Subject: Remote controlled mower for steep banks

Hello,

We look after road embankments, dams and orchard terraces. Our crews still cut the steepest parts with brushcutters, and we want them off the slope. Please design a remote controlled tracked slope mower for us. We expect to take 500 a year.

It must work on banks of up to 45 degrees. Each pass should cut at least 480 mm, at 2.5 km/h or more. The operator must be able to set the cutting height from a distance, anywhere from 25 to 130 mm. Blade tips must stay below 96 m/s. If the radio link drops or someone presses a stop on the machine, the blades must lose their drive and the machine must stay where it is on the bank.

Our gates are 1,050 mm wide and the bay on our trailers is 1,100 mm long. The machine has to fit both whatever height it is set to. Our loading ramps are good for 190 kg.

There is no mains supply where we work. The mower has to last a four-hour shift with no stop longer than ten minutes. It will see wet grass, dust, showers and hidden stones. Our own mechanics should be able to change blades, tracks and other wearing parts with ordinary tools.

We can pay about €4,500 a machine, ex works. We would rather not fund expensive tooling for a first series of this size.

The manufacturer we have in mind is a typical garden and farm machinery works. It has its own machining, sheet metal, welding, painting and assembly, and regular suppliers for castings, forgings, mouldings, rubber, springs, electronics and standard drives.

Please tell us plainly if any of this can't be met.

Regards,
Head of Fleet, Verge and Bank Maintenance

# The design

**What a 45 degree bank asks for**

I allow 170 kg against the 190 kg limit. On 45 degrees, 170 × 9.81 × sin 45° = 1,180 N pulls the machine downhill. That force sizes the drives, the brakes and the side stiffness. The suspended deck, at about 46 kg, pulls sideways with 320 N.

**1. Power: petrol for the blades, electricity for the rest**

The cutter takes 11 N m at 3,000 rpm, or 3.5 kW. Four hours of that is 14 kWh. At about 0.15 kWh/kg a lithium pack would weigh some 90 kg, half the mass limit. A 7.5 hp petrol engine refuels in minutes. Hydraulic track drives would need pumps, valves and servos. Instead, the engine drives a 900 W generator by belt, and two 12 V 20 Ah batteries feed 24 V gear motors.

**2. Layout: the deck between the tracks**

A wider deck ahead of the tracks would cut their path too, but 607 mm of deck plus 814 mm of track is over 1,400 mm, and the bay is 1,100. So the deck hangs between them. A 570 mm deck runs in a 592 mm bay. With 4 mm side plates, 15 mm gaps and 150 mm tracks, the tracks measure 930 mm overall, and the tension lugs make it 937. The price is a swath narrower than the machine, so passes must overlap.

**3. Engine on the deck**

With the engine on the frame, a belt would have to follow the deck through its height range. With the engine on the deck, the crank carries the cutter directly. The cost is more mass to lift and a higher centre of gravity at high cuts.

Tip speed is 0.273 m × 2π × 50/s = 86 m/s. The cut is 545 mm wide, with 8 mm from blade tip to skirt. Two swinging blades fold back when they hit a stone. Ribs stiffen the deck against the engine's 50 Hz shake; I estimate about 70 Hz for the rocking mode, still to be tested.

**4. Four parallel levers lift the deck**

Hinged at its rear edge, the deck would tilt about 19 degrees to move the crank 105 mm. Four equal 213 mm arms keep it level. A cross tube joins the front pair, and tie rods work the rear pair. Two actuators with 40 mm stroke give cuts from 20 to 150 mm.

- **Worst lift:** lowest cut, nose down on 45 degrees. The arms need 450 N × (0.110 cos 45° + 0.183 sin 45°) m = 93 N m. The rods act at 30 mm, so each pushes about 1,600 N of its 2,500 N. Their screws lock themselves.
- **Side load:** play can leave two arms with all 320 N. Beside the hub that is 160 N × 199 mm on a 39 × 6 mm section, or 136 MPa. I use S355 for the levers. Jolts, and fatigue at the hub's weld as the load reverses between passes, are still to be worked out.
- **Pivots:** each lever turns on a sleeve held by both side plate and rail, 40 mm apart.

**5. Raised sprockets**

The deck fills the bay, so a 112 mm motor can't sit at wheel height. I put the sprocket at 266 mm and the motor 71 mm above it, over the deck.

- **Speed:** 11 teeth × 60 mm × 75 rpm = 49.5 m/min, or 3.0 km/h.
- **Torque:** 1,180 N plus a tenth for rolling drag, at 105 mm radius over two sprockets, is 68 N m each. The motors give 70 rated and 135 peak.
- **Brakes:** the bank asks 62 N m a side; the spring brakes hold 160.
- **Mounting:** at peak, four M8 bolts on a 73 mm radius carry about 460 N each from the torque alone. The track's pull, 90 mm outside the side plate, must still be added, for the gearbox's bearings too.
- **Key:** a brake stop at 160 N m on the 20 mm shaft presses the 6 mm key at about 250 MPa. Normalised C45 yields at about 305; the motor's supplier must confirm as much for the shaft.

The tracks run on four 140 mm idlers and two 110 mm rollers, each on two sealed 6204 bearings. The idlers slide in 49 mm to release a track.

**6. One stop chain**

Key switch and stop button feed a separate supply for the contactor, brakes, relays and logic. Cut it, and the brakes close and the ignition is grounded. Motors turned by the slope can't keep it alive. The receiver has a failsafe for a lost signal. The relay that grounds the ignition also cuts the coil that holds the engine's flywheel brake off, so the cutter is braked too. The control board's program is to ramp starts and reversals over three seconds, which helps to keep the nose down.

**7. Cables that cross moving parts**

Motor looms leave the rear box through grommets and end in screwed plugs. Actuator leads run in the side plates' folded top channels. The engine loom is clipped to the box and to the generator cover, with a free bow between them for the deck's travel. The box has a gasketed cover, a filtered fan and two drains.

**Making 500 a year at €4,500**

A press tool for the deck at, say, €60,000 would add €120 to each first-year machine. So the body is sheet that needs no tooling.

- **Laser cut, folded where needed:** side plates, rail floors, beams, cheeks, gussets, lugs, tabs, battery stops, jambs, tension brackets, clamp strips, deck, ribs, guards, box, cover, straps, levers, ears, carrier and rating plate, with bends at an inside radius of one thickness. The hood is also rolled. Sprockets and end washers are wear steel; blades are 42CrMo4, hardened and ground.
- **Sawn:** rails, cross members, cross tube; tie rods and studs are cut and threaded.
- **Sand cast steel, then turned:** idlers and rollers, with 5 degrees of draft.
- **Turned:** hubs, pulley, axles, spacers, sleeves, pivot bolts and arm pins.
- **Die cut:** EPDM flaps.
- **Boards:** two track controllers and one control board, varnished.
- **Bought:** engine, generator, gear motors, actuators, tracks, batteries, bearings, bushes, lamps, switchgear, mesh and fasteners.

**Assembly and service**

1. Weld and coat the frame, hood, deck and rockshaft.
2. Build the wheels on their axles and bolt them into the beams.
3. Build the deck on a bench. Fit the flaps before the belt guard, which stands close to the rear flap's middle nuts.
4. Bring the deck in from below; fit levers, pins, actuators and tie rods.
5. Fit gear motors and sprockets, then lever on the tracks.
6. Fit the electrics, close the box, then fit lamps and hood.

The belt is tightened from above by sliding the generator. A new belt needs the blade carrier and guard off.

**Check against the brief**

- **Width 1,050 mm:** met, 937.
- **Length 1,100 mm:** met as drawn. It is 887 with the deck up and about 940 at the lowest cut, when the deck swings 94 mm forward. The moved idlers may add 160 mm to that at most, to be checked.
- **Mass 190 kg:** to be weighed. It is 170 by design, but the spikes and longer tracks will take some of the 20 kg left.
- **Swath 480 mm:** met, 545.
- **Cut 25 to 130 mm:** met in range, 20 to 150. The model has no height sensor or scale yet; one must be added for the operator to read the setting.
- **Speed 2.5 km/h:** met at rated motor speed, 3.0.
- **Tips below 96 m/s:** met at 3,000 rpm, 86. The governor must keep the unloaded engine below 3,350 rpm, which its maker has to guarantee.
- **45 degrees, across and nose down:** missed in a brake stop nose down and in grip on wet grass, otherwise to be tested. I estimate balance at about 60 degrees across and, from the same centre of gravity, 52 nose down. That leaves 9.81 × cos 45° × (tan 52° - 1) = 1.9 m/s² for braking, and the spring brakes can stop it harder and tip it over its nose. The front idlers must move forward, how far to be settled together with the rear ones below. The drives have only 2 N m in hand at rated torque, which 5 kg more would use up. The spikes and longer tracks may weigh that, so the motors' heating must be tested at the new mass. Grip must equal the load on the ground, so the lugs have to bite. Rubber alone can't be trusted with that on wet grass: the tracks need steel spikes, proved by pull tests on wet turf and on the loading ramps, where steel can slip. They will mark paving. Common splash-lubricated engines aren't allowed at this angle. The engine supplier must confirm lubrication, fuel feed and a tight tank for ours, or another engine must take its place.
- **45 degrees, nose up:** missed in grip on wet grass, as above, and as a safe margin at the highest cut, where balance is at about 46 degrees. With the deck down it is about 52. Mow steep banks across, or climb with the deck lowered. Both angles are estimates to be tested. Care by the operator isn't enough: the rear idlers must move back, with longer tracks, how far to be worked out with brake stops included. Steering will take more force.
- **Stop and hold:** missed on steep wet grass, where braked tracks without spikes can slide, and nose down, where a brake stop can tip the machine. The brakes meet the torque; the whole chain is to be tested. Without a brake the cutter would run down freely after the engine stops, so the engine comes with a flywheel brake that closes whenever the ignition is grounded, by a stop or by a lost signal. Its stopping time is to be tested.
- **Four-hour shift:** to be tested. A steady 45 degree climb draws about 66 A against 900 W / 28 V = 32 A of charge, which would empty the 20 Ah batteries in 35 minutes at best. But that is 1.7 km uphill, and the way down needs no drive. Up and down by turns averages 66 / 2 = 33 A, and lamps, brakes and fan add about 3. The missing 4 A take 16 Ah in four hours; mowing across takes less. Turning comes on top, so the charge must be logged over a shift. If it runs out, the generator must grow, and will take more from the engine. Petrol is open too: cutting alone burns some 6 litres a shift, and the tank is drawn at under 2. Each refill, with the engine cooled, must be timed against ten minutes, or the tank must grow.
- **Weather and stones:** to be tested. The deck doesn't float, so rough ground needs a higher cut.
- **Service with ordinary tools:** to be tested; the belt is the slow job.
- **€4,500:** not costed; parts and labour must be priced before release, spikes and longer tracks included. Untooled sheet, standard drives and track motors without encoders serve it; the operator corrects drift by eye.

The model that follows has neither the spikes, nor the moved idlers with their longer tracks, nor the height sensor or scale yet. I hold its release for these, for the engine supplier's answers, for the price, and for the logged shift, which decides on the generator and the tank.

design.py (build123d, millimetres) builds the pieces and their assembly, and ends with product, the parts list, where each made piece names the folder of its shop programs. Its other words: bodies: what moves as one, the first standing still; joins: how the copies of a body hold; joints: a tree, each at 0 in the pose drawn; stops: copies that meet at the end of a range; loops: pins that close a linkage; couples: gears, screws, belts and cables; rolls: how it runs on the floor; cables: drawn only; order: each copy with the way it comes from, and how far; show: about six seconds of the product at work; along: threaded on before the wire is fixed; yearly: how many are made in a year; spec: the ratings, loads, sizes and flows of such a product; drives: what moves each axis; tolerances: datums, sizes and fits that matter, by piece. Part 1 of 4:

FILE: design.py
"""Radio-controlled tracked slope mower. x runs to the rear, y to the machine's right, z up."""

import math

from build123d import *


SIDES = (-1, 1)  # left, right
COVER_T, THIN, STRIP_T, PLATE, THICK = 1.5, 2, 3, 4, 6  # sheet thicknesses; each is bent to an inside radius of itself
CLEAR = {3: 3.4, 4: 4.5, 5: 5.5, 6: 6.6, 8: 9, 10: 11, 12: 13}  # clearance holes
CLINCH_HOLE, STUD_SEAT, STANDOFF_D = 8.7, 5, {3: 4.2, 5: 7.1}  # seats of the M6 clinch nut, the M5 stud and the standoffs
PLAY = 0.5
WASHER = {5: (5.3, 10, 1), 6: (6.4, 12, 1.6), 8: (8.4, 16, 1.6), 10: (10.5, 20, 2)}  # ISO 7089: bore, outside, thickness
LARGE_WASHER = {8: (8.4, 24, 2), 10: (10.5, 30, 2.5)}  # ISO 7093
HEXAGON = {4: (7, 2.8, 3.2, 5), 5: (8, 3.5, 4.7, 6.2), 6: (10, 4, 5.2, 7), 8: (13, 5.3, 6.8, 9.2), 10: (16, 6.4, 8.4, 11.4), 12: (18, 7.5, 10.8, 14.4)}  # flats, head, nut, lock nut

# Body
HALF = 300
INNER = HALF - PLATE
NOSE_X, NOSE_BOTTOM, CHIN_Z, TOP_Z = -423, 291, 266, 545
HOOD_R, HOOD_CX, HOOD_REAR_X, HOOD_HALF, HOOD_FLAT = 720, -20, -36, INNER - PLAY, 20
HOOD_CZ = TOP_Z - HOOD_R
NOSE_ANGLE = math.asin((NOSE_X - HOOD_CX) / HOOD_R)
RIB_W, WINDOW_R, HOOD_BOLT_R = 24, 691, 706
SLOT_R = 10
MIDDLE_SLOTS = [(40, 80, 35, 38), (131, 170, 45, 48), (222, 260, 55, 59)]  # from and to along the hood, half widths
SIDE_SLOTS = [[(88, 48), (187, 92), (191, 133), (91, 97)], [(95, 139), (225, 187), (228, 235), (97, 189)], [(103, 225), (263, 284), (268, 362), (105, 272)]]  # across, along
MESH_T, MESH_PITCH, MESH_HOLE = 0.8, 5, 3
MESH_EDGE = [(110, 28), (280, 140), (280, 382)]  # one side of it: across, along
LAMP_Y, LAMP_Z, LAMP_HOLE, LAMP_D, LAMP_LONG, LAMP_TAB_X = 155, 358, 82, 74, 42, -378
FLANGE_FROM, FLANGE_W, FLANGE_LIP = -32, 28, 20
SECTION, RAIL_TOP, RAIL_TO, MEMBER_WALL = 40, 320, 90, 2  # angle and square tube of the frame
MEMBERS = [(-380, 300), (305, 296)]  # front and rear cross member
RAIL_FROM, RAIL_FLOOR_FROM = MEMBERS[0][0] + SECTION / 2, -338
TIE_DOWN, HANGING_HOLE = (-349, 289, 16), (25, 531, 6)

# Electrical box
BOX_X, BOX_BOTTOM, REAR_X, RAKE, LIP = 305, 316, 422, 3.75, 24
REAR = Plane((REAR_X, 0, TOP_Z), x_dir=(0, 1, 0), z_dir=(math.cos(math.radians(RAKE)), 0, math.sin(math.radians(RAKE))))
BACK_H = (TOP_Z - BOX_BOTTOM) / math.cos(math.radians(RAKE))
GASKET_W, GASKET_T, GASKET_GAP, SCREW_INSET = 18, 3, 2, 15  # foam, squeezed by a third when the cover meets its standoffs
LIP_INSET, JAMB_Y = COVER_T + GASKET_GAP, INNER - LIP / 2
LIP_SCREWS = [(y, v) for v in (-SCREW_INSET, SCREW_INSET - BACK_H) for y in (-240, -80, 80, 240)]
COVER_SCREWS = [*LIP_SCREWS, *((side * JAMB_Y, -BACK_H / 2) for side in SIDES)]
PANEL_V, STOP_Y, KEY_Y, LIGHT_Y, METER_Y = -40, 56, 150, -110, -190  # controls on the rear cover
PANEL_HOLE, ROCKER_CUT, METER_CUT = 22.3, (13, 19.2), (46, 27)
FAN_AT, FAN_SIZE, FAN_PITCH, FAN_BORE, GUARD_T, FILTER_T = (371, 432), 92, 82.5, 88, 4, 6
SOCKET_AT, SOCKET_HOLE, SOCKET_PITCH = (381, 507), 23, 44
GROMMET_Y, GROMMET_Z, GROMMET_HOLE = 274, 504, 30
PIERCED = {"left motor": (0, -4.5, 14), "front": (0, 7.5, 9), "antenna": (-9, 4, 1.8), "right motor": (0, -4.5, 13), "right actuator": (0, 7.5, 5)}  # in a grommet: outward, up, diameter
EARTH_AT = (247, 493)
GLAND_AT, GLAND_D, LOOM_D = (-277, 358), 20, 13  # the engine loom
RATING_AT, RATING_SIZE, RATING_T = (366, -170), (60, 92), 1
BATTERY_SIZE, BATTERY_LEFT, STRAP_W, STRAP_TAB, PAD_T, PAD_GAP = (77, 181, 167), 12, 30, 24, 6, 4  # each pad is squeezed into its gap
BATTERY_Y = (BATTERY_LEFT, BATTERY_LEFT + BATTERY_SIZE[1] + PAD_GAP)
FLOOR_Z, WALL_X = BOX_BOTTOM + THIN, BOX_X + THIN
BATTERY_TOP, BATTERY_BACK = FLOOR_Z + BATTERY_SIZE[2], WALL_X + BATTERY_SIZE[0]
STRAP_X, STRAP_Z = BATTERY_BACK + PAD_GAP, BATTERY_TOP + PAD_GAP
STRAP_WALL_Z, STRAP_FOOT_X = STRAP_Z + 15, STRAP_X + 15
BOARD_T, BOARD_INSET, STANDOFF_H = 1.6, 4.5, 6
TRACK_BOARD, TRACK_BOARDS_AT = (86, 116, (-35, 53.5)), [(-219, 381), (-129, 381)]  # width, height, and rows of screws that a driver reaches past the lips
CONTROL_BOARD, CONTROL_BOARD_AT = (130, 90, (-40.5, 27)), (-152, 488)
TRACK_PLUGS = {"plus": (0, 50), "minus": (2.5, -41), "motor A": (-5.5, 1), "motor B": (35.5, 1), "signal": (18, -52.5), "brake": (-21, -52.5)}
BRIDGE_IN, GAP_PAD, GAP_PAD_AT = 13, (20, 40, 4.5), (-4, 4)  # a half bridge lies so far left of its terminal, on a pad that cools it into the wall
CONTROL_PLUGS = {"supply": (48, 27), "left actuator": (-56, 6), "right actuator": (-56, -9), "lamps": (-54, 37), "cover": (-19, 37), "engine": (53, 8), "fan": (-40, 37),
                 "stop circuit": (3, 37), "receiver": (38, -37), "left track": (-30, -37), "right track": (0, -37)}
BREAKER_AT, CONTACTOR_AT, UNIT_PITCH, RECEIVER_AT = (-46, 514), (100, 514), 60, (-234, 505)
FUSES_AT, FUSE_PITCH, FUSE_H, FUSE_STUD, DRAIN_Y = [(394, -129), (394, -209)], 13, 22, 10, 270  # the switched rail's block and the bus's

# Undercarriage
TRACK_Y, TRACK_W, TRACK_PITCH, LINKS = 390, 150, 60, 31
CORD_IN, CORD_OUT, LUG_H, FIRST_PAD = 5, 8, 15, 151  # rubber inside and outside the cords; first pad behind the front idler
LUG = [(9, 18), (0, 18), (0, 33), (-6, 43), (-19, 44), (-19, 54), (-6, 55), (0, 63), (1, 70), (9, 70), (9, 61), (3, 54), (3, 44), (10, 34)]
IDLER_R, ROLLER_R, RIM_W, RIM_T, WEB_T, WHEEL_HUB_R, WHEEL_HUB_W = 70, 55, 24, 11, 16, 29, 56
BEAM_X, WHEEL_SPAN = -10, 309
GROUND = CORD_IN + CORD_OUT + LUG_H
IDLER_Z, ROLLER_Z = GROUND + IDLER_R, GROUND + ROLLER_R
BEAM_H, BEAM_END, BEAM_TOP_END = 72, 345, 312
BEAM_TOP = IDLER_Z + BEAM_H / 2
SLIDE_FROM, SLIDE_TO, WINDOW_W, ROLLER_WINDOW, IDLER_WINDOW = 259, 324, 40, 144, 182
LUG_X, LUG_OUT, LUG_W, STUD_OUT, STUD_L, STUD_PITCH, STUD_HOLE, BRACKET_X = 208, 36, 32, 20, 124, 1.75, 12.3, 24
GUSSET_X, GUSSET_FOOT = (-212, 70), 60
BEARING, BEARING_GAP, CIRCLIP = (20, 47, 14), 16, (49.5, 1.75, 1.85)  # 6204; DIN 472 groove, ring, groove width
WHEEL_BORE = BEARING[1] - 0.02
AXLE_L, AXLE_TAP, SPACER_D, SPACER_LEAD = 75.6, 22, 26, 1
BEAM_GAP = 1.5 * BEARING_GAP + BEARING[2] + PLAY  # a wheel goes in freely, and its bolts draw the walls onto the spacers
SPROCKET_X, SPROCKET_Z, TEETH, SPROCKET_T, TOOTH_H = 177, 266, 11, 12, 11
SPROCKET_R = TEETH * TRACK_PITCH / math.tau
SHAFT_D, SHAFT_KEY, HUB_FROM, HUB_D, HUB_FLANGE, HUB_SPIGOT, HUB_PCD = 20, (6, 6, 32, 2.8), 356, 44, (84, 12), 32, 64  # DIN 6885 key
HUB_L = TRACK_Y + SPROCKET_T / 2 - HUB_FROM
MOTOR_RISE, MOTOR_D, MOTOR_L, MOTOR_CAP, MOTOR_HOLE, CASE_T, MOTOR_BOLTS = 71, 112, 101, 14, 118, 8, (140, 44)
PLUG_IN, PLUG_SUNK, PLUG_THREAD, PLUG_RING, ELBOW = 85, 2, (20, 1.5, 10), 26, (18, 19, 20)  # the motor's socket, from the flange; its plug's elbow: across, high, long
TRACK_WHEELS = [(BEAM_X - WHEEL_SPAN, IDLER_Z, IDLER_R + CORD_IN), (BEAM_X + WHEEL_SPAN, IDLER_Z, IDLER_R + CORD_IN), (SPROCKET_X, SPROCKET_Z, SPROCKET_R)]

# Deck lift
PIVOT_X, PIVOT_Z, PIVOT_D = (-303, -10), 304, 10
HUB_BUSH, ARM_BUSH, BUSH_FLANGE = (16, 18, 12, 24), (12, 14, 7, 20), 1  # bore, outside, length, flange
LEVER_HUB_D, LEVER_SPIGOT, LEVER_HUB_L = 28, 24, 30
SHIM, THRUST_WASHER, ARM_PLAY = (17, 24, 1), (13, 24, 2.5), 1  # none to two shims take up the frame's width
ARM, ARM_DROP = 213, 17
STROKE, ROD_LEFT = 40, 3  # from end switch to end switch, and what is left of it as drawn: the cut runs from 20 to 150 high
ARM_END = (ARM * math.cos(math.radians(ARM_DROP)), -ARM * math.sin(math.radians(ARM_DROP)))
LEVER_FACE = INNER - SECTION - SHIM[2] - PLAY - BUSH_FLANGE
LEVER_Y, DECK_LUG_Y = LEVER_FACE - THICK / 2, LEVER_FACE + BUSH_FLANGE + ARM_PLAY + THICK / 2
SLEEVE_D, SLEEVE_BORE, SLEEVE_L = HUB_BUSH[0] - 0.05, PIVOT_D + 0.2, INNER - LEVER_FACE + LEVER_HUB_L + BUSH_FLANGE + PLAY
TUBE_AT, TIE_AT, EYE_AT, ANCHOR_AT = (-18, 94), (17, 82), (16, 62), (194, 50)  # from the front pivot
TUBE_D, TUBE_WALL, TUBE_HALF = 25, 3, 295
ACTUATOR_Y, EYE_W, PIN_D, EYE_SHOULDER = 279, 16, 8, 32
ACTUATOR_L = math.dist(EYE_AT, ANCHOR_AT)
FORK_W, FORK_SLOT, FORK_L, TIE_IN = 16, 32, 48, 34  # DIN 71752 G 8 x 32
TIE_L = PIVOT_X[1] - PIVOT_X[0] - 2 * TIE_IN
PIVOT_SHANK, ARM_SHANK, PIN_THREAD = PLATE + SLEEVE_L - 3, THRUST_WASHER[2] + THICK + BUSH_FLANGE + 2 * ARM_PLAY, 18
PIN_RELIEF, PIN_SOCKET = (6.2, 2.5), (3, 4, 6)  # diameter and width; flats, depth and drilled depth

# Deck
DECK_FRONT, DECK_REAR, DECK_HALF, DECK_Z, SKIRT_Z, DECK_LIP, DECK_T = -372, 235, 285, 221, 126, 35, PLATE
FLAP_T, FLAP_TOP, FLAP_BOTTOM, FLAPS, FLAP_BOLT_Z, FLAP_BOLTS, FLAP_PITCH, FLAP_SLIT, STRIP_W = 4, 212, 121, 5, 202, 12, 48, 64, 20
SKIRT_R, BAFFLE_HALF, BAFFLE_Z = 20, 172, 137
DECK_RIB_Y, DECK_RIB_H, CROSS_RIB_X, CROSS_RIB_HALF = 108, 40, 47, 140  # they lift the engine's rocking from its own 50 Hz to about 70
TAB_W, TAB_PLAY, RIB_TABS, CROSS_RIB_TABS = 20, 0.3, (-270, 140), (-60, 60)  # lugs and ribs stand in slots of the deck
CRANK_X, CRANK_D, CRANK_KEY, SHOULDER = -79, 25, (8, 7, 40, 3.3), 10  # DIN 6885 key
ENGINE_FEET = [(101.5 * math.cos(math.radians(a)), 101.5 * math.sin(math.radians(a))) for a in (0, 110, -110)]  # 203 circle
GENERATOR_X, GENERATOR_D, GENERATOR_KEY, GENERATOR_BOLTS, GENERATOR_FOOT, BELT_TAKE_UP = 138, 15, (5, 5, 12, 2.3), 96, 20, 26
DRIVE_PITCH_D, DRIVEN_PITCH_D, PULLEY_W, GROOVE = 100, 63, 18, (10, 2.5, 9.5, 19)  # Z section: top width, rim over the pitch line, depth, flank angle
CUT_Z, CUT_R, BLADE_PIVOT, BLADE_W, BLADE_BORE, WING_ANGLE, WING_R, BEVEL = 140, 273, 190, 60, 18, 25, 10, 30
CARRIER_Z, CUTTER_HUB_D, CUTTER_SPIGOT, CUTTER_PCD, CARRIER_TAP = CUT_Z + PLATE + PLAY, 74, 36, 54, 17
CUTTER_HUB_L, SPIGOT_L, BELT_Z = DECK_Z - SHOULDER - CARRIER_Z - THICK, THICK + 0.3, DECK_Z - SHOULDER - PULLEY_W / 2  # the crank washer bears on the spigot
GUARD_HALF, GUARD_WING, GUARD_Z, GUARD_FROM, GUARD_TO = 62, 84, 177, -72, 295  # the rear wall clears the generator's bolt heads at the end of the belt's take-up
GUARD_BOLTS = [(CRANK_X + x, side * 75) for x in (-54, 250) for side in SIDES]
HOUSING_X, HOUSING_HALF, HOUSING_Z, HOUSING_FOOT = (78, 222), 160, 466, 20
HOUSING_BOLTS = [(x, side * (HOUSING_HALF + 13)) for x in (95, 205) for side in SIDES]
REGULATOR_AT, SOLENOID_AT = (140, -122), (140, 122)
HOUSING_BACK, CLIP_AT, CLIP_SCREW, CLIP_W, CLIP_T, CLIP_LINER = HOUSING_X[1] + 3 * THIN, (84, 438), 14, 12, 0.8, 1.5  # the P-clips of the engine loom
WALL_CLIP_AT = (-140, 342)
CLIP_MIDDLE, CLIP_LEGS = LOOM_D / 2 + CLIP_LINER + CLIP_T, 2 * CLIP_T + 0.2


# ---------------------------------------------------------------- sketch helpers

def outline(*corners):
    """A face through corners (x, y) or (x, y, radius); ("arc", x, y) is a point on an arc between its neighbours."""
    edges = []
    for k, corner in enumerate(corners):
        ahead = corners[(k + 1) % len(corners)]
        if corner[0] == "arc":
            edges.append(Edge.make_three_point_arc(corners[k - 1][:2], corner[1:], ahead[:2]))
        elif ahead[0] != "arc":
            edges.append(Edge.make_line(corner[:2], ahead[:2]))
    face = Face(Wire(edges))
    rounded = [c for c in corners if c[0] != "arc" and len(c) > 2]
    for radius in sorted({c[2] for c in rounded}):
        face = face.fillet_2d(radius, [v for v in face.vertices() if any(c[2] == radius and math.dist(c[:2], (v.X, v.Y)) < 1e-4 for c in rounded)])
    return face if face.normal_at().Z > 0 else -face


def folded(points, t, radius=None):
    """The section of a bent sheet: one of its faces runs through the points, and the metal lies to their left."""
    inside, outside = (radius or t,), ((radius or t) + t,)
    ways = [Vector(b[0] - a[0], b[1] - a[1]).normalized() for a, b in zip(points, points[1:])]
    near, far = [], []
    for point, come, go in zip(points, [ways[0], *ways], [*ways, ways[-1]]):
        across = Vector(-come.Y - go.Y, come.X + go.X) * (t / (1 + come.dot(go)))
        turn = come.cross(go).Z
        radii = [(), ()] if abs(turn) < 1e-9 else [outside, inside] if turn > 0 else [inside, outside]
        near.append((*point, *radii[0]))
        far.append((point[0] + across.X, point[1] + across.Y, *radii[1]))
    return outline(*near, *far[::-1])


def normals(circles):
    """The outward direction of each straight of a band round circles (x, y, r) that are listed anticlockwise."""
    return [math.atan2(b[1] - a[1], b[0] - a[0]) - math.acos((a[2] - b[2]) / math.dist(a[:2], b[:2])) for a, b in zip(circles, [*circles[1:], circles[0]])]


def band(circles, grow=0):
    """The face inside a band that is stretched round the circles."""
    out, corners = normals(circles), []
    for k, (x, y, r) in enumerate(circles):
        start, sweep = out[k - 1], (out[k] - out[k - 1]) % math.tau
        a, b, c = [(x + (r + grow) * math.cos(start + f * sweep), y + (r + grow) * math.sin(start + f * sweep)) for f in (0, 0.5, 1)]
        corners += [a, ("arc", *b), c]
    return outline(*corners)


def grid(centre, across, along):
    return [(centre[0] + i * across / 2, centre[1] + j * along / 2) for i in SIDES for j in SIDES]


def at(point, up=(0, 0, 1), x=None):
    """A place whose z points along up."""
    return Location(Plane(point, x_dir=x if x is not None else (0, 1, 0) if abs(Vector(up).X) > 0.9 else (1, 0, 0), z_dir=up))


def arch(x, radius=HOOD_R):
    """The point at x on an arc about the hood's centre."""
    return x, HOOD_CZ + math.sqrt(radius**2 - (x - HOOD_CX) ** 2)


def raked(z, inset=0):
    """The point at height z on the raked back of the box, or so far inside it."""
    return REAR_X + (TOP_Z - z) * math.tan(math.radians(RAKE)) - inset / math.cos(math.radians(RAKE)), z


def hood_plane(along, radius=HOOD_R):
    """Tangent to the hood, so far from the nose: x across to the left, y along, z outward."""
    a = NOSE_ANGLE + along / HOOD_R
    return Plane((HOOD_CX + radius * math.sin(a), 0, HOOD_CZ + radius * math.cos(a)), x_dir=(0, -1, 0), z_dir=(math.sin(a), 0, math.cos(a)))


def hood_point(along, radius=HOOD_R):
    origin = hood_plane(along, radius).origin
    return origin.X, origin.Z


def track_legs():
    """The cord line from the front idler on, as (length, wheel, first normal, radius or None on a straight)."""
    out = normals(TRACK_WHEELS)
    return [leg for k, (w, ahead) in enumerate(zip(TRACK_WHEELS, [*TRACK_WHEELS[1:], TRACK_WHEELS[0]]))
            for leg in ((w[2] * ((out[k] - out[k - 1]) % math.tau), w, out[k - 1], w[2]), (math.sqrt(math.dist(w[:2], ahead[:2]) ** 2 - (w[2] - ahead[2]) ** 2), w, out[k], None))]


def track_station(link):
    """The place on the cord line of a link's pad: x along the track, z outward."""
    legs = track_legs()
    whole = sum(leg[0] for leg in legs)
    s = (link * whole / LINKS - FIRST_PAD) % whole
    for length, (x, z, r), normal, bend in legs:
        if s <= length:
            a, run = (normal + s / bend, 0) if bend else (normal, s)
            return at((x + r * math.cos(a) - run * math.sin(a), 0, z + r * math.sin(a) + run * math.cos(a)), (math.cos(a), 0, math.sin(a)), (-math.sin(a), 0, math.cos(a)))
        s -= length


def board_holes(size, centre=(0, 0)):
    return [(centre[0] + side * (size[0] / 2 - BOARD_INSET), centre[1] + row) for side in SIDES for row in size[2]]


def tabs(places, edge, into):
    """Tabs on the edge of a lug or rib, which go up (1) or down (-1) through the deck's sheet."""
    return [outline(*[(x + end * TAB_W / 2, edge + into * depth) for end, depth in ((-1, 0), (1, 0), (1, DECK_T - PLAY), (-1, DECK_T - PLAY))]) for x in places]


HOOD_BOLTS = [(NOSE_X + 12, 306), (NOSE_X + 12, 390), *(arch(x, HOOD_BOLT_R) for x in (-362, -211, -60))]
HOOD_SLOTS = [*([(-low, a), (low, a), (high, b), (-high, b)] for a, b, low, high in MIDDLE_SLOTS), *([(side * y, s) for y, s in slot] for slot in SIDE_SLOTS for side in SIDES)]
STANDOFF_HOLES = [*(hole for centre in TRACK_BOARDS_AT for hole in board_holes(TRACK_BOARD, centre)), *board_holes(CONTROL_BOARD, CONTROL_BOARD_AT)]
WALL_STUDS = [*((y + side * UNIT_PITCH / 2, z) for y, z in (BREAKER_AT, CONTACTOR_AT) for side in SIDES), *((y, STRAP_WALL_Z) for y in BATTERY_Y)]
CLIP_STUD = (WALL_CLIP_AT[0], WALL_CLIP_AT[1] + CLIP_SCREW)
FUSE_BOLTS = [(x, y + side * UNIT_PITCH / 2) for x, y in FUSES_AT for side in SIDES]
DECK_UNIT_BOLTS = [(x + side * UNIT_PITCH / 2, y) for x, y in (REGULATOR_AT, SOLENOID_AT) for side in SIDES]
FLAP_HOLES = [(k - (FLAP_BOLTS - 1) / 2) * FLAP_PITCH for k in range(FLAP_BOLTS)]
RIVET_HOLES = grid((0, 0), RATING_SIZE[0] - 10, RATING_SIZE[1] - 10)
UP = (Align.CENTER, Align.CENTER, Align.MIN)
DOWN = (Align.CENTER, Align.CENTER, Align.MAX)


# ---------------------------------------------------------------- frame

def side_plate(side):
    """One side of the body, its outer face on y = 0, with the top folded inward to a channel."""
    fold = TOP_Z - 2 * PLATE
    with BuildPart() as plate:
        with BuildSketch(Plane.XZ):
            add(outline((NOSE_X, CHIN_Z, 24), (*arch(NOSE_X), 6), ("arc", *arch(-220)), arch(HOOD_REAR_X), (HOOD_REAR_X + 1, fold - 4), (-27, 517), (-27, 512, 2),
                        (-57, 510, 8), (-57, 433, 3), ("arc", 15, 417), (82, 379, 6), (111, 417, 8), (62, 524, 6), (-27, 524, 2), (FLANGE_FROM, fold - 3), (FLANGE_FROM, fold),
                        (BOX_X - 3, fold), (BOX_X - 3, fold - 3), (BOX_X, fold - 3), (BOX_X, TOP_Z), (REAR_X, TOP_Z, 3), (*raked(BOX_BOTTOM), 3), (380, BOX_BOTTOM, 60),
                        (335, 250, 60), (222, BEAM_TOP - 12, 12), (-232, BEAM_TOP - 12, 6), (-232, CHIN_Z, 44)))
            add(outline((-392, 362, 4), (*arch(-392, WINDOW_R), 6), ("arc", *arch(-270, WINDOW_R)), (*arch(-138, WINDOW_R), 5), ("arc", -126, 484), (-102, 473, 3),
                        (-102, RAIL_TOP, 6), (-357, RAIL_TOP, 12), (-372, 353, 15)), mode=Mode.SUBTRACT)  # actuator window
            add(outline((-59, RAIL_TOP, 3), (44, RAIL_TOP, 4), (57, 340, 3), ("arc", 2, 374), (-59, 390, 10)), mode=Mode.SUBTRACT)
            add(outline((146, 513, 22), (147, 472, 14), (294, 390, 12), (288, 513, 8)), mode=Mode.SUBTRACT)
            with Locations(*HOOD_BOLTS):
                Circle(CLEAR[6] / 2, mode=Mode.SUBTRACT)
            with Locations(TIE_DOWN[:2]):
                Circle(TIE_DOWN[2] / 2, mode=Mode.SUBTRACT)
            with Locations(HANGING_HOLE[:2]):
                Circle(HANGING_HOLE[2] / 2, mode=Mode.SUBTRACT)
            with Locations(*[(x, PIVOT_Z) for x in PIVOT_X]):
                Circle(PIVOT_D / 2 + 0.25, mode=Mode.SUBTRACT)
            with Locations((SPROCKET_X, SPROCKET_Z + MOTOR_RISE)):
                Circle(MOTOR_HOLE / 2, mode=Mode.SUBTRACT)
            with Locations(*grid((SPROCKET_X, SPROCKET_Z), *MOTOR_BOLTS)):
                Circle(CLEAR[8] / 2, mode=Mode.SUBTRACT)
            with Locations(*grid(FAN_AT, FAN_PITCH, FAN_PITCH)):
                Circle(CLEAR[4] / 2, mode=Mode.SUBTRACT)
            if side < 0:
                with Locations(FAN_AT):
                    Circle(FAN_BORE / 2, mode=Mode.SUBTRACT)
                with Locations(SOCKET_AT):
                    Circle(SOCKET_HOLE / 2, mode=Mode.SUBTRACT)
                with Locations(*[(SOCKET_AT[0] + k * SOCKET_PITCH / 2, SOCKET_AT[1]) for k in SIDES]):
                    Circle(CLEAR[4] / 2, mode=Mode.SUBTRACT)
            else:
                with Locations(FAN_AT):
                    with PolarLocations(29, 14):
                        SlotOverall(24, 4.5, mode=Mode.SUBTRACT)  # air outlet
        extrude(amount=PLATE, dir=(0, -side, 0))
        with BuildSketch(Plane.YZ.offset(FLANGE_FROM)):
            corner = [(0, fold - 2), (0, TOP_Z), (-side * FLANGE_W, TOP_Z), (-side * FLANGE_W, TOP_Z - FLANGE_LIP)]
            add(folded(corner[::side], PLATE))
        extrude(amount=BOX_X - 3 - FLANGE_FROM)
    return plate.part


def make_left_side_plate():
    return side_plate(-1)


def make_right_side_plate():
    return side_plate(1)


def rail(side):
    """Angle 40 x 40 x 4 with its heel on the x axis: the top reaches out to the side plate, the other leg hangs down."""
    with BuildPart() as angle:
        with BuildSketch(Plane.YZ.offset(RAIL_FROM)):
            add(outline((0, 0), (side * SECTION, 0), (side * SECTION, -PLATE), (side * PLATE, -PLATE), (side * PLATE, -SECTION), (0, -SECTION)))
        extrude(amount=RAIL_TO - RAIL_FROM)
        with BuildSketch(Plane.XZ):
            with Locations(*[(x, PIVOT_Z - RAIL_TOP) for x in PIVOT_X]):
                Circle(HUB_BUSH[0] / 2)
        extrude(amount=PLATE, both=True, mode=Mode.SUBTRACT)
    return angle.part


def make_left_rail():
    return rail(-1)


def make_right_rail():
    return rail(1)


def make_rail_floor():
    """Closes rail and side plate to a box, which carries the twist of a side slope to the cross member."""
    with BuildPart() as strip:
        Box(RAIL_TO - RAIL_FLOOR_FROM, SECTION - PLATE, PLATE, align=(Align.MIN, Align.CENTER, Align.MIN))
    return strip.part


def make_cross_member():
    with BuildPart() as member:
        with BuildSketch(Plane.XZ):
            RectangleRounded(SECTION, SECTION, 2 * MEMBER_WALL)
            RectangleRounded(SECTION - 2 * MEMBER_WALL, SECTION - 2 * MEMBER_WALL, MEMBER_WALL, mode=Mode.SUBTRACT)
        extrude(amount=INNER, both=True)
        with Locations((0, 0, -SECTION / 2)):
            Cylinder(3, 4 * MEMBER_WALL, mode=Mode.SUBTRACT)  # vent and drain
    return member.part


def axle_openings():
    """The tension slots and the roller's hole, about the idlers' line."""
    with BuildSketch() as openings:
        with Locations(*[(end * (SLIDE_FROM + SLIDE_TO) / 2, 0) for end in SIDES]):
            SlotCenterToCenter(SLIDE_TO - SLIDE_FROM, CLEAR[10])
        with Locations((0, ROLLER_Z - IDLER_Z)):
            Circle(CLEAR[10] / 2)
    return openings.sketch


def make_track_beam():
    """Top and outer wall in one fold; origin midway between the idlers, the outer wall toward -y."""
    top, wall, reach = BEAM_H / 2, -BEAM_GAP - PLATE, TRACK_Y - HALF
    fold = top - 2 * PLATE
    with BuildPart() as beam:
        with BuildSketch(Plane.YZ):
            add(folded([(reach, top), (wall, top), (wall, -top)], PLATE))
        extrude(amount=BEAM_TOP_END, both=True)
        with BuildSketch(Plane.XZ.offset(BEAM_GAP)):
            SlotOverall(2 * BEAM_END, BEAM_H)
            with Locations((0, fold - 1)):
                Rectangle(2 * BEAM_END, BEAM_H, align=(Align.CENTER, Align.MIN), mode=Mode.SUBTRACT)
        extrude(amount=PLATE)
        with BuildSketch(Plane.XZ.offset(BEAM_GAP)):
            Rectangle(2 * BEAM_END, BEAM_H)
            SlotOverall(2 * BEAM_END, BEAM_H, mode=Mode.SUBTRACT)
            Rectangle(2 * BEAM_END, BEAM_H, align=(Align.CENTER, Align.MIN), mode=Mode.SUBTRACT)
            add(axle_openings())
        extrude(amount=PLATE, mode=Mode.SUBTRACT)
        with BuildSketch(Plane.XY.offset(top)):
            SlotOverall(ROLLER_WINDOW, WINDOW_W)
            with Locations(*[(end * BEAM_TOP_END, 0) for end in SIDES]):
                SlotOverall(2 * (BEAM_TOP_END - IDLER_WINDOW), WINDOW_W)
            for end in SIDES:
                add(outline((end * 218, reach), (end * 250, BEAM_GAP + 10), (end * BEAM_END, BEAM_GAP + 10), (end * BEAM_END, reach)))
        extrude(amount=-PLATE, mode=Mode.SUBTRACT)
    return beam.part


def make_beam_cheek():
    with BuildPart() as cheek:
        with BuildSketch(Plane.XZ):
            SlotOverall(2 * BEAM_END, BEAM_H)
            with Locations((0, BEAM_H / 2 - PLATE)):
                Rectangle(2 * BEAM_END, BEAM_H, align=(Align.CENTER, Align.MIN), mode=Mode.SUBTRACT)
            add(axle_openings(), mode=Mode.SUBTRACT)
        extrude(amount=PLATE / 2, both=True)
    return cheek.part


def gusset(*edge):
    """Stands on the beam against the side plate, up to the rail; y points outward."""
    with BuildPart() as plate:
        with BuildSketch(Plane.YZ):
            add(outline((0, 0), (GUSSET_FOOT, 0), (GUSSET_FOOT, 8), *edge, (0, RAIL_TOP - PLATE - BEAM_TOP)))
        extrude(amount=THICK / 2, both=True)
    return plate.part


def make_front_gusset():
    return gusset((12, 62, 20), (12, 174, 6))  # slim where the track passes


def make_rear_gusset():
    return gusset((36, 160, 10))


def make_tension_lug():
    with BuildPart() as lug:
        with BuildSketch(Plane.YZ):
            add(outline((0, -LUG_W / 2), (LUG_OUT, -LUG_W / 2, 5), (LUG_OUT, LUG_W / 2, 5), (0, LUG_W / 2)))
            with Locations((STUD_OUT, 0)):
                Circle(CLEAR[12] / 2, mode=Mode.SUBTRACT)
        extrude(amount=THICK / 2, both=True)
    return lug.part


def make_actuator_lug():
    """Stands on the rail; origin at the pin."""
    foot = RAIL_TOP - PIVOT_Z - ANCHOR_AT[1]
    with BuildPart() as lug:
        with BuildSketch(Plane.XZ):
            add(outline((-4, foot), (24, foot), (8, 9, 8), (-9, 9, 8)))
            Circle(PIN_D / 2 + 0.15, mode=Mode.SUBTRACT)
        extrude(amount=PLATE / 2, both=True)
    return lug.part


def make_lamp_tab():
    with BuildPart() as tab:
        with BuildSketch(Plane.YZ):
            add(outline((-24, RAIL_TOP - LAMP_Z), (24, RAIL_TOP - LAMP_Z), (16, 16, 10), (-16, 16, 10)))
            Circle(CLEAR[8] / 2, mode=Mode.SUBTRACT)
        extrude(amount=PLATE)
    return tab.part


def make_box():
    """Top, front wall and floor of the electrical box, with a lip at the top and at the floor for the cover's gasket."""
    with BuildPart() as box:
        with BuildSketch(Plane.XZ):
            top, floor = [raked(z, LIP_INSET) for z in (TOP_Z - LIP, TOP_Z)], [raked(z, LIP_INSET) for z in (BOX_BOTTOM, BOX_BOTTOM + LIP)]
            add(folded([*top, (BOX_X, TOP_Z), (BOX_X, BOX_BOTTOM), *floor], THIN))
        extrude(amount=INNER, both=True)
        with BuildSketch(Plane.YZ.offset(BOX_X)):
            with Locations(*[(side * GROMMET_Y, GROMMET_Z) for side in SIDES]):
                Circle(GROMMET_HOLE / 2)
            with Locations(GLAND_AT):
                Circle(GLAND_D / 2 + 0.1)
            with Locations(*STANDOFF_HOLES):
                Circle(STANDOFF_D[3] / 2)
            with Locations(*WALL_STUDS, CLIP_STUD):
                Circle(STUD_SEAT / 2)
            with Locations(EARTH_AT):
                Circle(CLEAR[6] / 2)
        extrude(amount=THIN, mode=Mode.SUBTRACT)
        with BuildSketch(Plane.XY.offset(BOX_BOTTOM)):
            with Locations(*[(STRAP_FOOT_X, y) for y in BATTERY_Y], *FUSE_BOLTS, *[(STRAP_FOOT_X, side * DRAIN_Y) for side in SIDES]):
                Circle(CLEAR[5] / 2)  # bolts and two drains
        extrude(amount=THIN, mode=Mode.SUBTRACT)
        with BuildSketch(Plane.XY.offset(TOP_Z)):
            with Locations(RATING_AT):
                with Locations(*RIVET_HOLES):
                    Circle(1.55)
        extrude(amount=-THIN, mode=Mode.SUBTRACT)
        with BuildSketch(REAR.offset(-LIP_INSET)):
            with Locations(*LIP_SCREWS):
                Circle(STANDOFF_D[5] / 2)
        extrude(amount=-THIN, mode=Mode.SUBTRACT)
    return box.part


def make_jamb():
    """Stands between the box's lips at each side plate, and closes the gasket's seat."""
    with BuildPart() as jamb:
        Box(LIP, BACK_H * (1 - 2 * LIP / (TOP_Z - BOX_BOTTOM)) - PLAY, THIN, align=DOWN)
        Hole(STANDOFF_D[5] / 2)
    return jamb.part


def make_rear_cover():
    with BuildPart() as cover:
        with BuildSketch():
            with Locations((0, -BACK_H / 2)):
                RectangleRounded(2 * INNER - 2, BACK_H - 6, 3)
            with Locations(*COVER_SCREWS):
                Circle(CLEAR[5] / 2 + 0.25, mode=Mode.SUBTRACT)
            with Locations((STOP_Y, PANEL_V), (KEY_Y, PANEL_V)):
                Circle(PANEL_HOLE / 2, mode=Mode.SUBTRACT)
            with Locations((LIGHT_Y, PANEL_V)):
                Rectangle(*ROCKER_CUT, mode=Mode.SUBTRACT)
            with Locations((METER_Y, PANEL_V)):
                Rectangle(*METER_CUT, mode=Mode.SUBTRACT)
        extrude(amount=-COVER_T)
    return cover.part


def make_rating_plate():
    with BuildPart() as plate:
        with BuildSketch():
            RectangleRounded(*RATING_SIZE, 3)
            with Locations(*RIVET_HOLES):
                Circle(1.55, mode=Mode.SUBTRACT)
        extrude(amount=RATING_T)
    return plate.part


def make_battery_stop():
    with BuildPart() as stop:
        with BuildSketch(Plane.XZ):
            add(outline((-25, 0), (25, 0), (18, 24, 4), (-18, 24, 4)))
        extrude(amount=PLATE / 2, both=True)
    return stop.part


def make_battery_strap():
    with BuildPart() as strap:
        with BuildSketch(Plane.XZ):
            add(folded([(WALL_X, STRAP_Z + STRAP_TAB), (WALL_X, STRAP_Z), (STRAP_X, STRAP_Z), (STRAP_X, FLOOR_Z), (STRAP_X + STRAP_TAB, FLOOR_Z)], THIN))
        extrude(amount=STRAP_W / 2, both=True)
        with Locations(at((WALL_X, 0, STRAP_WALL_Z), (1, 0, 0)), (STRAP_FOOT_X, 0, FLOOR_Z)):
            Cylinder(CLEAR[5] / 2, 3 * THIN, mode=Mode.SUBTRACT)
    return strap.part


def bare_board(size):
    with BuildPart() as board:
        with BuildSketch():
            Rectangle(*size[:2])
            with Locations(*board_holes(size)):
                Circle(1.6, mode=Mode.SUBTRACT)
        extrude(amount=BOARD_T)
    return board.part


def make_track_controller():
    return bare_board(TRACK_BOARD)


def make_control_board():
    return bare_board(CONTROL_BOARD)


# ---------------------------------------------------------------- hood

def hood_line(inset):
    """The hood's section so far under its skin: nose, fold, a short flat, the rolled arc, and a flat at the rear."""
    radius, last = HOOD_R - inset, HOOD_R * (math.asin((HOOD_REAR_X - HOOD_CX) / HOOD_R) - NOSE_ANGLE) - HOOD_FLAT
    first = hood_plane(HOOD_FLAT, radius)
    brow = first.origin + first.y_dir * ((NOSE_X + inset - first.origin.X) / first.y_dir.X)
    end = hood_plane(last, radius).from_local_coords((0, HOOD_FLAT, 0))
    return [(NOSE_X + inset, NOSE_BOTTOM), (brow.X, brow.Z, 2 * THIN - inset), hood_point(HOOD_FLAT, radius), ("arc", *hood_point(last / 2, radius)), hood_point(last, radius), (end.X, end.Z)]


def make_hood():
    with BuildPart() as hood:
        with BuildSketch(Plane.XZ):
            add(outline(*hood_line(0), *hood_line(THIN)[::-1]))
        extrude(amount=HOOD_HALF, both=True)
        with BuildSketch(Plane.YZ.offset(NOSE_X)):
            with Locations(*[(side * LAMP_Y, LAMP_Z) for side in SIDES]):
                Circle(LAMP_HOLE / 2)
        extrude(amount=THIN, mode=Mode.SUBTRACT)
        for slot in HOOD_SLOTS:
            middle = sum(s for _, s in slot) / 4
            with BuildSketch(hood_plane(middle)):
                add(outline(*[(y, s - middle, SLOT_R) for y, s in slot]))
            extrude(amount=10, both=True, mode=Mode.SUBTRACT)
    return hood.part


def make_hood_rib():
    skin, radius, front = hood_line(THIN), HOOD_R - THIN - RIB_W, NOSE_X + THIN + 20
    with BuildPart() as rib:
        with BuildSketch(Plane.XZ):
            add(outline(*skin, (*arch(skin[-1][0], radius), 4), ("arc", *arch(-220, radius)), (*arch(front, radius), 8), (front, NOSE_BOTTOM, 4)))
            with Locations(*HOOD_BOLTS):
                Circle(3, mode=Mode.SUBTRACT)  # M6
        extrude(amount=THICK / 2, both=True)
    return rib.part


# ---------------------------------------------------------------- wheels and drives

def wheel_section(radius, stock=0):
    """Half the section (r, z) from hub face to rim, with 5 degrees of draft; stock stands on the faces that are turned."""
    draft, hub, rim, web = math.tan(math.radians(5)), WHEEL_HUB_W / 2 + stock, RIM_W / 2, WEB_T / 2
    return [(WHEEL_HUB_R - stock * draft, hub), (WHEEL_HUB_R + (hub - stock - web) * draft, web, 3), (radius - RIM_T - (rim - web) * draft, web, 3), (radius - RIM_T, rim)]


def wheel(radius):
    half, seat = wheel_section(radius), BEARING_GAP / 2 + BEARING[2]
    with BuildPart() as cast:
        with BuildSketch(Plane.XZ):
            upper = [(WHEEL_BORE / 2, WHEEL_HUB_W / 2 - 0.8), (WHEEL_BORE / 2 + 0.8, WHEEL_HUB_W / 2), *half, (radius - 1, RIM_W / 2), (radius, RIM_W / 2 - 1)]
            add(outline(*upper, *[(p[0], -p[1], *p[2:]) for p in upper[::-1]]))
        revolve(axis=Axis.Z)
        with Locations(*[(0, 0, end * (seat + CIRCLIP[2] / 2)) for end in SIDES]):
            Cylinder(CIRCLIP[0] / 2, CIRCLIP[2], mode=Mode.SUBTRACT)
    return cast.part


def make_idler():
    return wheel(IDLER_R)


def make_roller():
    return wheel(ROLLER_R)


def make_axle():
    with BuildPart() as axle:
        Cylinder(BEARING[0] / 2 - 0.01, AXLE_L)
        chamfer(axle.edges().filter_by(GeomType.CIRCLE), 1)
        with Locations(*[at((0, 0, end * AXLE_L / 2), (0, 0, end)) for end in SIDES]):
            Cylinder(5, AXLE_TAP, align=DOWN, mode=Mode.SUBTRACT)  # M10
            Cylinder(4.25, AXLE_TAP + 4, align=DOWN, mode=Mode.SUBTRACT)
    return axle.part


def make_spacer():
    with BuildPart() as spacer:
        Cylinder(SPACER_D / 2, BEARING_GAP)
        chamfer(spacer.edges().filter_by(GeomType.CIRCLE), SPACER_LEAD)
        Hole(BEARING[0] / 2 + 0.25)
    return spacer.part


def make_tension_bracket():
    """Lies on the beam's wall, y outward, with the axle bolt at the origin; the stud points to +x."""
    with BuildPart() as bracket:
        with BuildSketch():
            add(folded([(-16, 0), (BRACKET_X, 0), (BRACKET_X, STUD_OUT + 12)], PLATE))
        extrude(amount=15, both=True)
        fillet([*bracket.edges().filter_by(Axis.X).group_by(Axis.Y)[-1], *bracket.edges().filter_by(Axis.Y).group_by(Axis.X)[0]], 10)
        with Locations(at((0, 0, 0), (0, 1, 0))):
            Cylinder(CLEAR[10] / 2, 3 * PLATE, mode=Mode.SUBTRACT)
        with Locations(at((BRACKET_X, STUD_OUT, 0), (1, 0, 0))):
            Cylinder(STUD_HOLE / 2, 3 * PLATE, mode=Mode.SUBTRACT)
    return bracket.part


def make_tension_stud():
    with BuildPart() as stud:
        Cylinder(6, STUD_L, align=UP)  # M12
    return stud.part


def make_sprocket():
    root = SPROCKET_R - CORD_IN
    with BuildPart() as sprocket:
        with BuildSketch():
            Circle(root)
            with PolarLocations(0, TEETH):
                add(outline((root - 4, -13), (root + TOOTH_H, -5.5, 4), (root + TOOTH_H, 5.5, 4), (root - 4, 13)))
            with PolarLocations(0, 4, 45):
                add(outline((47, -19, 7), (67, -38, 7), ("arc", 77, 0), (67, 38, 7), (47, 19, 7)), mode=Mode.SUBTRACT)
            Circle(HUB_SPIGOT / 2 + 0.2, mode=Mode.SUBTRACT)
            with PolarLocations(HUB_PCD / 2, 4):
                Circle(CLEAR[8] / 2, mode=Mode.SUBTRACT)
        extrude(amount=SPROCKET_T / 2, both=True)
    return sprocket.part


def keyed_bore(d, key):
    """A bore with its DIN 6885 keyway toward +x."""
    with BuildSketch() as bore:
        Circle(d / 2)
        Rectangle(d / 2 + key[3], key[0], align=(Align.MIN, Align.CENTER))
    return bore.sketch


def sprocket_hub_profile():
    seat = HUB_L - SPROCKET_T
    back = seat - HUB_FLANGE[1]
    return [(HUB_D / 2 - 1, 0), (HUB_D / 2, 1), (HUB_D / 2, back), (HUB_FLANGE[0] / 2, back), (HUB_FLANGE[0] / 2, seat), (HUB_SPIGOT / 2, seat), (HUB_SPIGOT / 2, HUB_L - 1), (HUB_SPIGOT / 2 - 1, HUB_L)]


def turned(profile):
    """The section of a solid round piece."""
    return outline((0, profile[0][1]), *profile, (0, profile[-1][1]))


def make_sprocket_hub():
    with BuildPart() as hub:
        with BuildSketch(Plane.XZ):
            add(turned(sprocket_hub_profile()))
        revolve(axis=Axis.Z)
        Cone(SHAFT_D / 2 + 0.6, SHAFT_D / 2, 0.6, align=UP, mode=Mode.SUBTRACT)
        with BuildSketch():
            add(keyed_bore(SHAFT_D, SHAFT_KEY))
            with PolarLocations(HUB_PCD / 2, 4):
                Circle(4)  # M8
        extrude(amount=HUB_L, mode=Mode.SUBTRACT)
    return hub.part


# ---------------------------------------------------------------- deck lift

def lever_arm():
    """The arm of a bell crank, with the pivot at the origin."""
    return band([(0, 0, 20), (*ARM_END, 14)])


def lever_holes():
    with BuildSketch() as holes:
        Circle(LEVER_SPIGOT / 2 + 0.1)
        with Locations(ARM_END):
            Circle(ARM_BUSH[1] / 2)
        with Locations(TIE_AT):
            Circle(PIN_D / 2 + 0.15)
    return holes.sketch


def make_front_lever():
    with BuildPart() as lever:
        with BuildSketch(Plane.XZ):
            add(lever_arm())
            add(band([(0, 1, 16), (*TIE_AT, 11), (*TUBE_AT, 19)]))
            add(lever_holes(), mode=Mode.SUBTRACT)
            with Locations(TUBE_AT):
                Circle(TUBE_D / 2 + 0.15, mode=Mode.SUBTRACT)
        extrude(amount=THICK / 2, both=True)
    return lever.part


def make_rear_lever():
    with BuildPart() as lever:
        with BuildSketch(Plane.XZ):
            add(lever_arm())
            add(outline((-14, 0), (16, -4), (TIE_AT[0] + 13, TIE_AT[1] + 10, 10), (TIE_AT[0] - 10, TIE_AT[1] + 12, 10), (5, 50, 40)))
            add(lever_holes(), mode=Mode.SUBTRACT)
        extrude(amount=THICK / 2, both=True)
    return lever.part


def lever_hub_profile():
    """From the inner end out; the lever sits on the spigot, flush with z = 0."""
    r, spigot = LEVER_HUB_D / 2, LEVER_SPIGOT / 2
    return [(r - 0.5, -LEVER_HUB_L), (r, 0.5 - LEVER_HUB_L), (r, -THICK), (spigot, -THICK), (spigot, -0.3), (spigot - 0.3, 0)]


def make_lever_hub():
    """Holds two bushes apart, against the deck's weight across a bank."""
    with BuildPart() as hub:
        with BuildSketch(Plane.XZ):
            add(turned(lever_hub_profile()))
        revolve(axis=Axis.Z)
        Hole(HUB_BUSH[1] / 2)
        chamfer(hub.edges().filter_by(GeomType.CIRCLE).group_by(SortBy.RADIUS)[0], 0.5)
    return hub.part


def make_pivot_sleeve():
    """The pivot bolt clamps it to the side plate; it passes the rail, and the lever's hub turns on its end."""
    with BuildPart() as sleeve:
        Cylinder(SLEEVE_D / 2, SLEEVE_L)
        chamfer(sleeve.edges().filter_by(GeomType.CIRCLE), 0.5)
        Hole(SLEEVE_BORE / 2)
    return sleeve.part


def make_ear():
    with BuildPart() as plate:
        with BuildSketch(Plane.XZ):
            add(outline((-12, 32, 3), (4, 32, 3), (9, 48, 4), (28, 52, 9), (26, 73, 9), (4, 79, 12), (-1, 114, 16), (-43, 112, 18)))
            with Locations(TUBE_AT):
                Circle(TUBE_D / 2 + 0.15, mode=Mode.SUBTRACT)
            with Locations(EYE_AT):
                Circle(PIN_D / 2 + 0.05, mode=Mode.SUBTRACT)
        extrude(amount=THICK / 2, both=True)
    return plate.part


def make_cross_tube():
    with BuildPart() as tube:
        with BuildSketch(Plane.XZ):
            Circle(TUBE_D / 2)
            Circle(TUBE_D / 2 - TUBE_WALL, mode=Mode.SUBTRACT)
        extrude(amount=TUBE_HALF, both=True)
    return tube.part


def pin_profile(d, shank, head_d, head_h):
    """A round-headed shoulder bolt with an M8 end, from the tip up; the head bears on z = 0."""
    r, tip = d / 2 - 0.03, -shank - PIN_THREAD
    return [(3.1, tip), (4, tip + 0.9), (4, -shank), (r - 0.3, -shank), (r, -shank + 0.3), (r, 0), (head_d / 2, 0), (head_d / 2, head_h - 1), (head_d / 2 - 1, head_h)]


def shoulder_bolt(d, shank, *head):
    flats, deep, drilled = PIN_SOCKET
    with BuildPart() as bolt:
        with BuildSketch(Plane.XZ):
            add(turned(pin_profile(d, shank, *head)))
            with Locations((PIN_RELIEF[0] / 2, -shank)):
                Rectangle(d, PIN_RELIEF[1], align=(Align.MIN, Align.MAX), mode=Mode.SUBTRACT)
        revolve(axis=Axis.Z)
        with BuildSketch(Plane.XY.offset(-shank - PIN_THREAD)):
            RegularPolygon(flats / 2, 6, major_radius=False)
        extrude(amount=deep, mode=Mode.SUBTRACT)
        with Locations((0, 0, -shank - PIN_THREAD)):
            Cylinder(flats / 2, drilled, align=UP, mode=Mode.SUBTRACT)
    return bolt.part


PIVOT_BOLT, ARM_PIN = (PIVOT_D, PIVOT_SHANK, 22, 7), (ARM_BUSH[0], ARM_SHANK, 20, 4)


def make_pivot_bolt():
    return shoulder_bolt(*PIVOT_BOLT)

def make_arm_pin():
    return shoulder_bolt(*ARM_PIN)


def make_tie_rod():
    with BuildPart() as rod:
        Cylinder(4, TIE_L, align=UP)  # M8 at both ends
    return rod.part


# ---------------------------------------------------------------- deck

def make_deck():
    relief, under = 2 * DECK_T + 1, DECK_Z - DECK_T
    with BuildPart() as deck:
        with BuildSketch(Plane.YZ.offset(DECK_FRONT + relief)):
            add(folded([(DECK_HALF, DECK_Z - DECK_LIP), (DECK_HALF, DECK_Z), (-DECK_HALF, DECK_Z), (-DECK_HALF, DECK_Z - DECK_LIP)], DECK_T))
        extrude(amount=DECK_REAR - DECK_FRONT - 2 * relief)
        with BuildSketch(Plane.XZ):
            add(folded([(DECK_REAR, DECK_Z - DECK_LIP), (DECK_REAR, DECK_Z), (DECK_FRONT, DECK_Z), (DECK_FRONT, DECK_Z - DECK_LIP)], DECK_T))
        extrude(amount=DECK_HALF - relief, both=True)
        with BuildSketch(*[Plane.XZ.offset(side * (DECK_HALF - DECK_T / 2)) for side in SIDES]):
            add(outline((DECK_FRONT + PLAY, SKIRT_Z, SKIRT_R), (DECK_REAR - PLAY, SKIRT_Z, SKIRT_R), (DECK_REAR - PLAY, DECK_Z - relief), (DECK_FRONT + PLAY, DECK_Z - relief)))
        extrude(amount=DECK_T / 2, both=True)  # the skirts, which run on to close the corners
        with BuildSketch(Plane.YZ.offset(DECK_FRONT), Plane.YZ.offset(DECK_REAR - DECK_T)):
            half = [(BAFFLE_HALF + 30, DECK_Z - DECK_LIP), (BAFFLE_HALF, BAFFLE_Z, 10)]
            add(outline(*half, *[(-y, *rest) for y, *rest in half[::-1]]))
        extrude(amount=DECK_T)  # baffles
        with BuildSketch(Plane.YZ):
            with Locations(*[(y, FLAP_BOLT_Z) for y in FLAP_HOLES]):
                Circle(CLEAR[5] / 2)
        extrude(amount=-DECK_FRONT, both=True, mode=Mode.SUBTRACT)
        with BuildSketch(Plane.XY.offset(under)):
            with Locations((CRANK_X, 0)):
                Circle(30.5)  # the engine's pilot
                with Locations(*ENGINE_FEET):
                    Circle(CLEAR[8] / 2)
            with Locations((GENERATOR_X, 0)):
                SlotCenterToCenter(BELT_TAKE_UP, 30)
            with Locations(*grid((GENERATOR_X, 0), GENERATOR_BOLTS, GENERATOR_BOLTS)):
                Rectangle(BELT_TAKE_UP + 8.5, 8.5)  # for the square necks of M8 carriage bolts
            with Locations(*[(x + ARM_END[0], side * DECK_LUG_Y) for x in PIVOT_X for side in SIDES], *[(x, side * DECK_RIB_Y) for x in RIB_TABS for side in SIDES]):
                Rectangle(TAB_W + TAB_PLAY, THICK + TAB_PLAY)
            with Locations(*[(CROSS_RIB_X, y) for y in CROSS_RIB_TABS]):
                Rectangle(THICK + TAB_PLAY, TAB_W + TAB_PLAY)
            with Locations(*GUARD_BOLTS, *HOUSING_BOLTS):
                Circle(CLINCH_HOLE / 2)
            with Locations(*DECK_UNIT_BOLTS):
                Circle(CLEAR[5] / 2)
        extrude(amount=DECK_T, mode=Mode.SUBTRACT)
    return deck.part


def make_deck_lug():
    foot = DECK_Z - PIVOT_Z - ARM_END[1]
    with BuildPart() as lug:
        with BuildSketch(Plane.XZ):
            add(outline((-26, foot), (26, foot), (12, 14, 11), (-12, 14, 11)))
            add(tabs([0], foot, -1))
            Circle(4.2, mode=Mode.SUBTRACT)
        extrude(amount=THICK / 2, both=True)
    return lug.part


def make_deck_rib():
    """Runs from lip to lip under the deck, beside the engine's feet; its corners clear the bends."""
    front, rear, top, corner = DECK_FRONT + DECK_T + PLAY, DECK_REAR - DECK_T - PLAY, DECK_Z - DECK_T, 2 * DECK_T
    with BuildPart() as rib:
        with BuildSketch(Plane.XZ):
            add(outline((front, top - DECK_RIB_H), (rear, top - DECK_RIB_H), (rear, top - corner), (rear - corner, top), (front + corner, top), (front, top - corner)))
            add(tabs(RIB_TABS, top, 1))
        extrude(amount=THICK / 2, both=True)
    return rib.part


def make_cross_rib():
    """Stands on the deck behind the engine's rear foot, and spans the two ribs below."""
    with BuildPart() as rib:
        with BuildSketch(Plane.YZ):
            half = [(CROSS_RIB_HALF, 0), (CROSS_RIB_HALF, 10, 5), (CROSS_RIB_HALF / 2, DECK_RIB_H, 20)]
            add(outline(*half, *[(-y, *rest) for y, *rest in half[::-1]]))
            add(tabs(CROSS_RIB_TABS, 0, -1))
        extrude(amount=THICK / 2, both=True)
    return rib.part


def make_flap():
    """A rubber curtain, slit from below; origin in the middle of its row of screws."""
    with BuildPart() as flap:
        with BuildSketch():
            with Locations((0, FLAP_TOP - FLAP_BOLT_Z)):
                Rectangle(2 * DECK_HALF, FLAP_TOP - FLAP_BOTTOM, align=(Align.CENTER, Align.MAX))
            with Locations((0, FLAP_BOTTOM - FLAP_BOLT_Z)):
                with GridLocations(2 * DECK_HALF / FLAPS, 0, FLAPS - 1, 1):
                    SlotOverall(2 * FLAP_SLIT, FLAP_T, rotation=90, mode=Mode.SUBTRACT)
            with Locations(*[(y, 0) for y in FLAP_HOLES]):
                Circle(3, mode=Mode.SUBTRACT)
        extrude(amount=FLAP_T)
    return flap.part


def make_clamp_strip():
    with BuildPart() as strip:
        with BuildSketch():
            RectangleRounded(2 * DECK_HALF - 10, STRIP_W, 2)
            with Locations(*[(y, 0) for y in FLAP_HOLES]):
                Circle(CLEAR[5] / 2, mode=Mode.SUBTRACT)
        extrude(amount=STRIP_T)
    return strip.part


def make_belt_guard():
    """A tray that closes against the deck on all four sides."""
    top, floor, front, rear, relief = DECK_Z - DECK_T, GUARD_Z + THIN, CRANK_X + GUARD_FROM, CRANK_X + GUARD_TO, 2 * THIN + 1
    with BuildPart() as guard:
        with BuildSketch(Plane.YZ.offset(front + relief)):
            half = [(GUARD_WING, top), (GUARD_HALF - THIN, top), (GUARD_HALF - THIN, floor)]
            add(folded([*half, *[(-y, z) for y, z in half[::-1]]], THIN))
        extrude(amount=rear - front - 2 * relief)
        with BuildSketch(Plane.XZ):
            add(folded([(front, top - PLAY), (front, GUARD_Z), (rear, GUARD_Z), (rear, top - PLAY)], THIN))
        extrude(amount=GUARD_HALF - relief, both=True)
        with BuildSketch(Plane.XY.offset(GUARD_Z)):
            with Locations((CRANK_X, 0)):
                Circle(CUTTER_HUB_D / 2 + 3)
            with Locations(*GUARD_BOLTS):
                Circle(CLEAR[6] / 2)
        extrude(amount=top - GUARD_Z, mode=Mode.SUBTRACT)
    return guard.part


def make_generator_cover():
    front, rear = HOUSING_X
    with BuildPart() as cover:
        with BuildSketch(Plane.YZ.offset(front)):
            half = [(HOUSING_HALF + HOUSING_FOOT, DECK_Z + THIN), (HOUSING_HALF, DECK_Z + THIN), (HOUSING_HALF, HOUSING_Z)]
            add(folded([*half, *[(-y, z) for y, z in half[::-1]]], THIN))
        extrude(amount=rear - front)
        with BuildSketch(Plane.XZ):
            add(folded([(HOUSING_BACK, HOUSING_Z - 60), (HOUSING_BACK, HOUSING_Z), (rear - 10, HOUSING_Z)], THIN))
        extrude(amount=HOUSING_HALF - 3 * THIN, both=True)
        with BuildSketch(Plane.XZ):
            with Locations(((front + rear) / 2, 342)):
                with GridLocations(13, 74, 9, 2):
                    SlotOverall(54, 6, rotation=90)
        extrude(amount=HOUSING_HALF, both=True, mode=Mode.SUBTRACT)
        with BuildSketch(Plane.XY.offset(DECK_Z)):
            with Locations(*HOUSING_BOLTS):
                Circle(CLEAR[6] / 2 + 0.5)
        extrude(amount=THIN, mode=Mode.SUBTRACT)
        with Locations(at((HOUSING_BACK, CLIP_AT[0], CLIP_AT[1] + CLIP_SCREW), (1, 0, 0))):
            Cylinder(CLEAR[5] / 2, THIN, align=DOWN, mode=Mode.SUBTRACT)
    return cover.part


def pulley_rim(pitch_d, top):
    """A Z-section groove in a rim that ends at z = top, from below upward."""
    width, over, depth, flank = GROOVE
    r, middle, foot = pitch_d / 2 + over, top - PULLEY_W / 2, width / 2 - depth * math.tan(math.radians(flank))
    return [(r, top - PULLEY_W), (r, middle - width / 2), (r - depth, middle - foot), (r - depth, middle + foot), (r, middle + width / 2), (r, top)]


def cutter_hub_profile():
    """From the spigot up; the carrier seats on z = 0."""
    return [(CUTTER_SPIGOT / 2 - 0.5, -SPIGOT_L), (CUTTER_SPIGOT / 2, 0.5 - SPIGOT_L), (CUTTER_SPIGOT / 2, 0), (CUTTER_HUB_D / 2, 0), (CUTTER_HUB_D / 2, CUTTER_HUB_L - PULLEY_W), *pulley_rim(DRIVE_PITCH_D, CUTTER_HUB_L)]


def make_cutter_hub():
    with BuildPart() as hub:
        with BuildSketch(Plane.XZ):
            add(turned(cutter_hub_profile()))
        revolve(axis=Axis.Z)
        with BuildSketch():
            add(keyed_bore(CRANK_D, CRANK_KEY))
        extrude(amount=CUTTER_HUB_L, both=True, mode=Mode.SUBTRACT)
        with Locations((0, 0, CUTTER_HUB_L)):
            Cone(CRANK_D / 2, CRANK_D / 2 + 0.6, 0.6, align=DOWN, mode=Mode.SUBTRACT)
        with PolarLocations(CUTTER_PCD / 2, 2, 90):
            Cylinder(4, CARRIER_TAP, align=UP, mode=Mode.SUBTRACT)  # M8
            Cylinder(3.4, CARRIER_TAP + 3.75, align=UP, mode=Mode.SUBTRACT)
    return hub.part


def make_generator_pulley():
    with BuildPart() as pulley:
        with BuildSketch(Plane.XZ):
            add(turned(pulley_rim(DRIVEN_PITCH_D, PULLEY_W)))
        revolve(axis=Axis.Z)
        with BuildSketch():
            add(keyed_bore(GENERATOR_D, GENERATOR_KEY))
        extrude(amount=PULLEY_W, mode=Mode.SUBTRACT)
        with Locations((0, 0, PULLEY_W)):
            Cone(GENERATOR_D / 2, GENERATOR_D / 2 + 0.6, 0.6, align=DOWN, mode=Mode.SUBTRACT)
    return pulley.part


def end_washer(bore, outside):
    """Spans a hub's bore under the bolt in the shaft's end."""
    with BuildPart() as washer:
        with BuildSketch():
            Circle(outside / 2)
            Circle(bore / 2, mode=Mode.SUBTRACT)
        extrude(amount=THICK)
    return washer.part


def make_crank_washer():
    return end_washer(10, 38)


def make_hub_washer():
    return end_washer(8.5, 30)


def make_pulley_washer():
    return end_washer(6.5, 25)
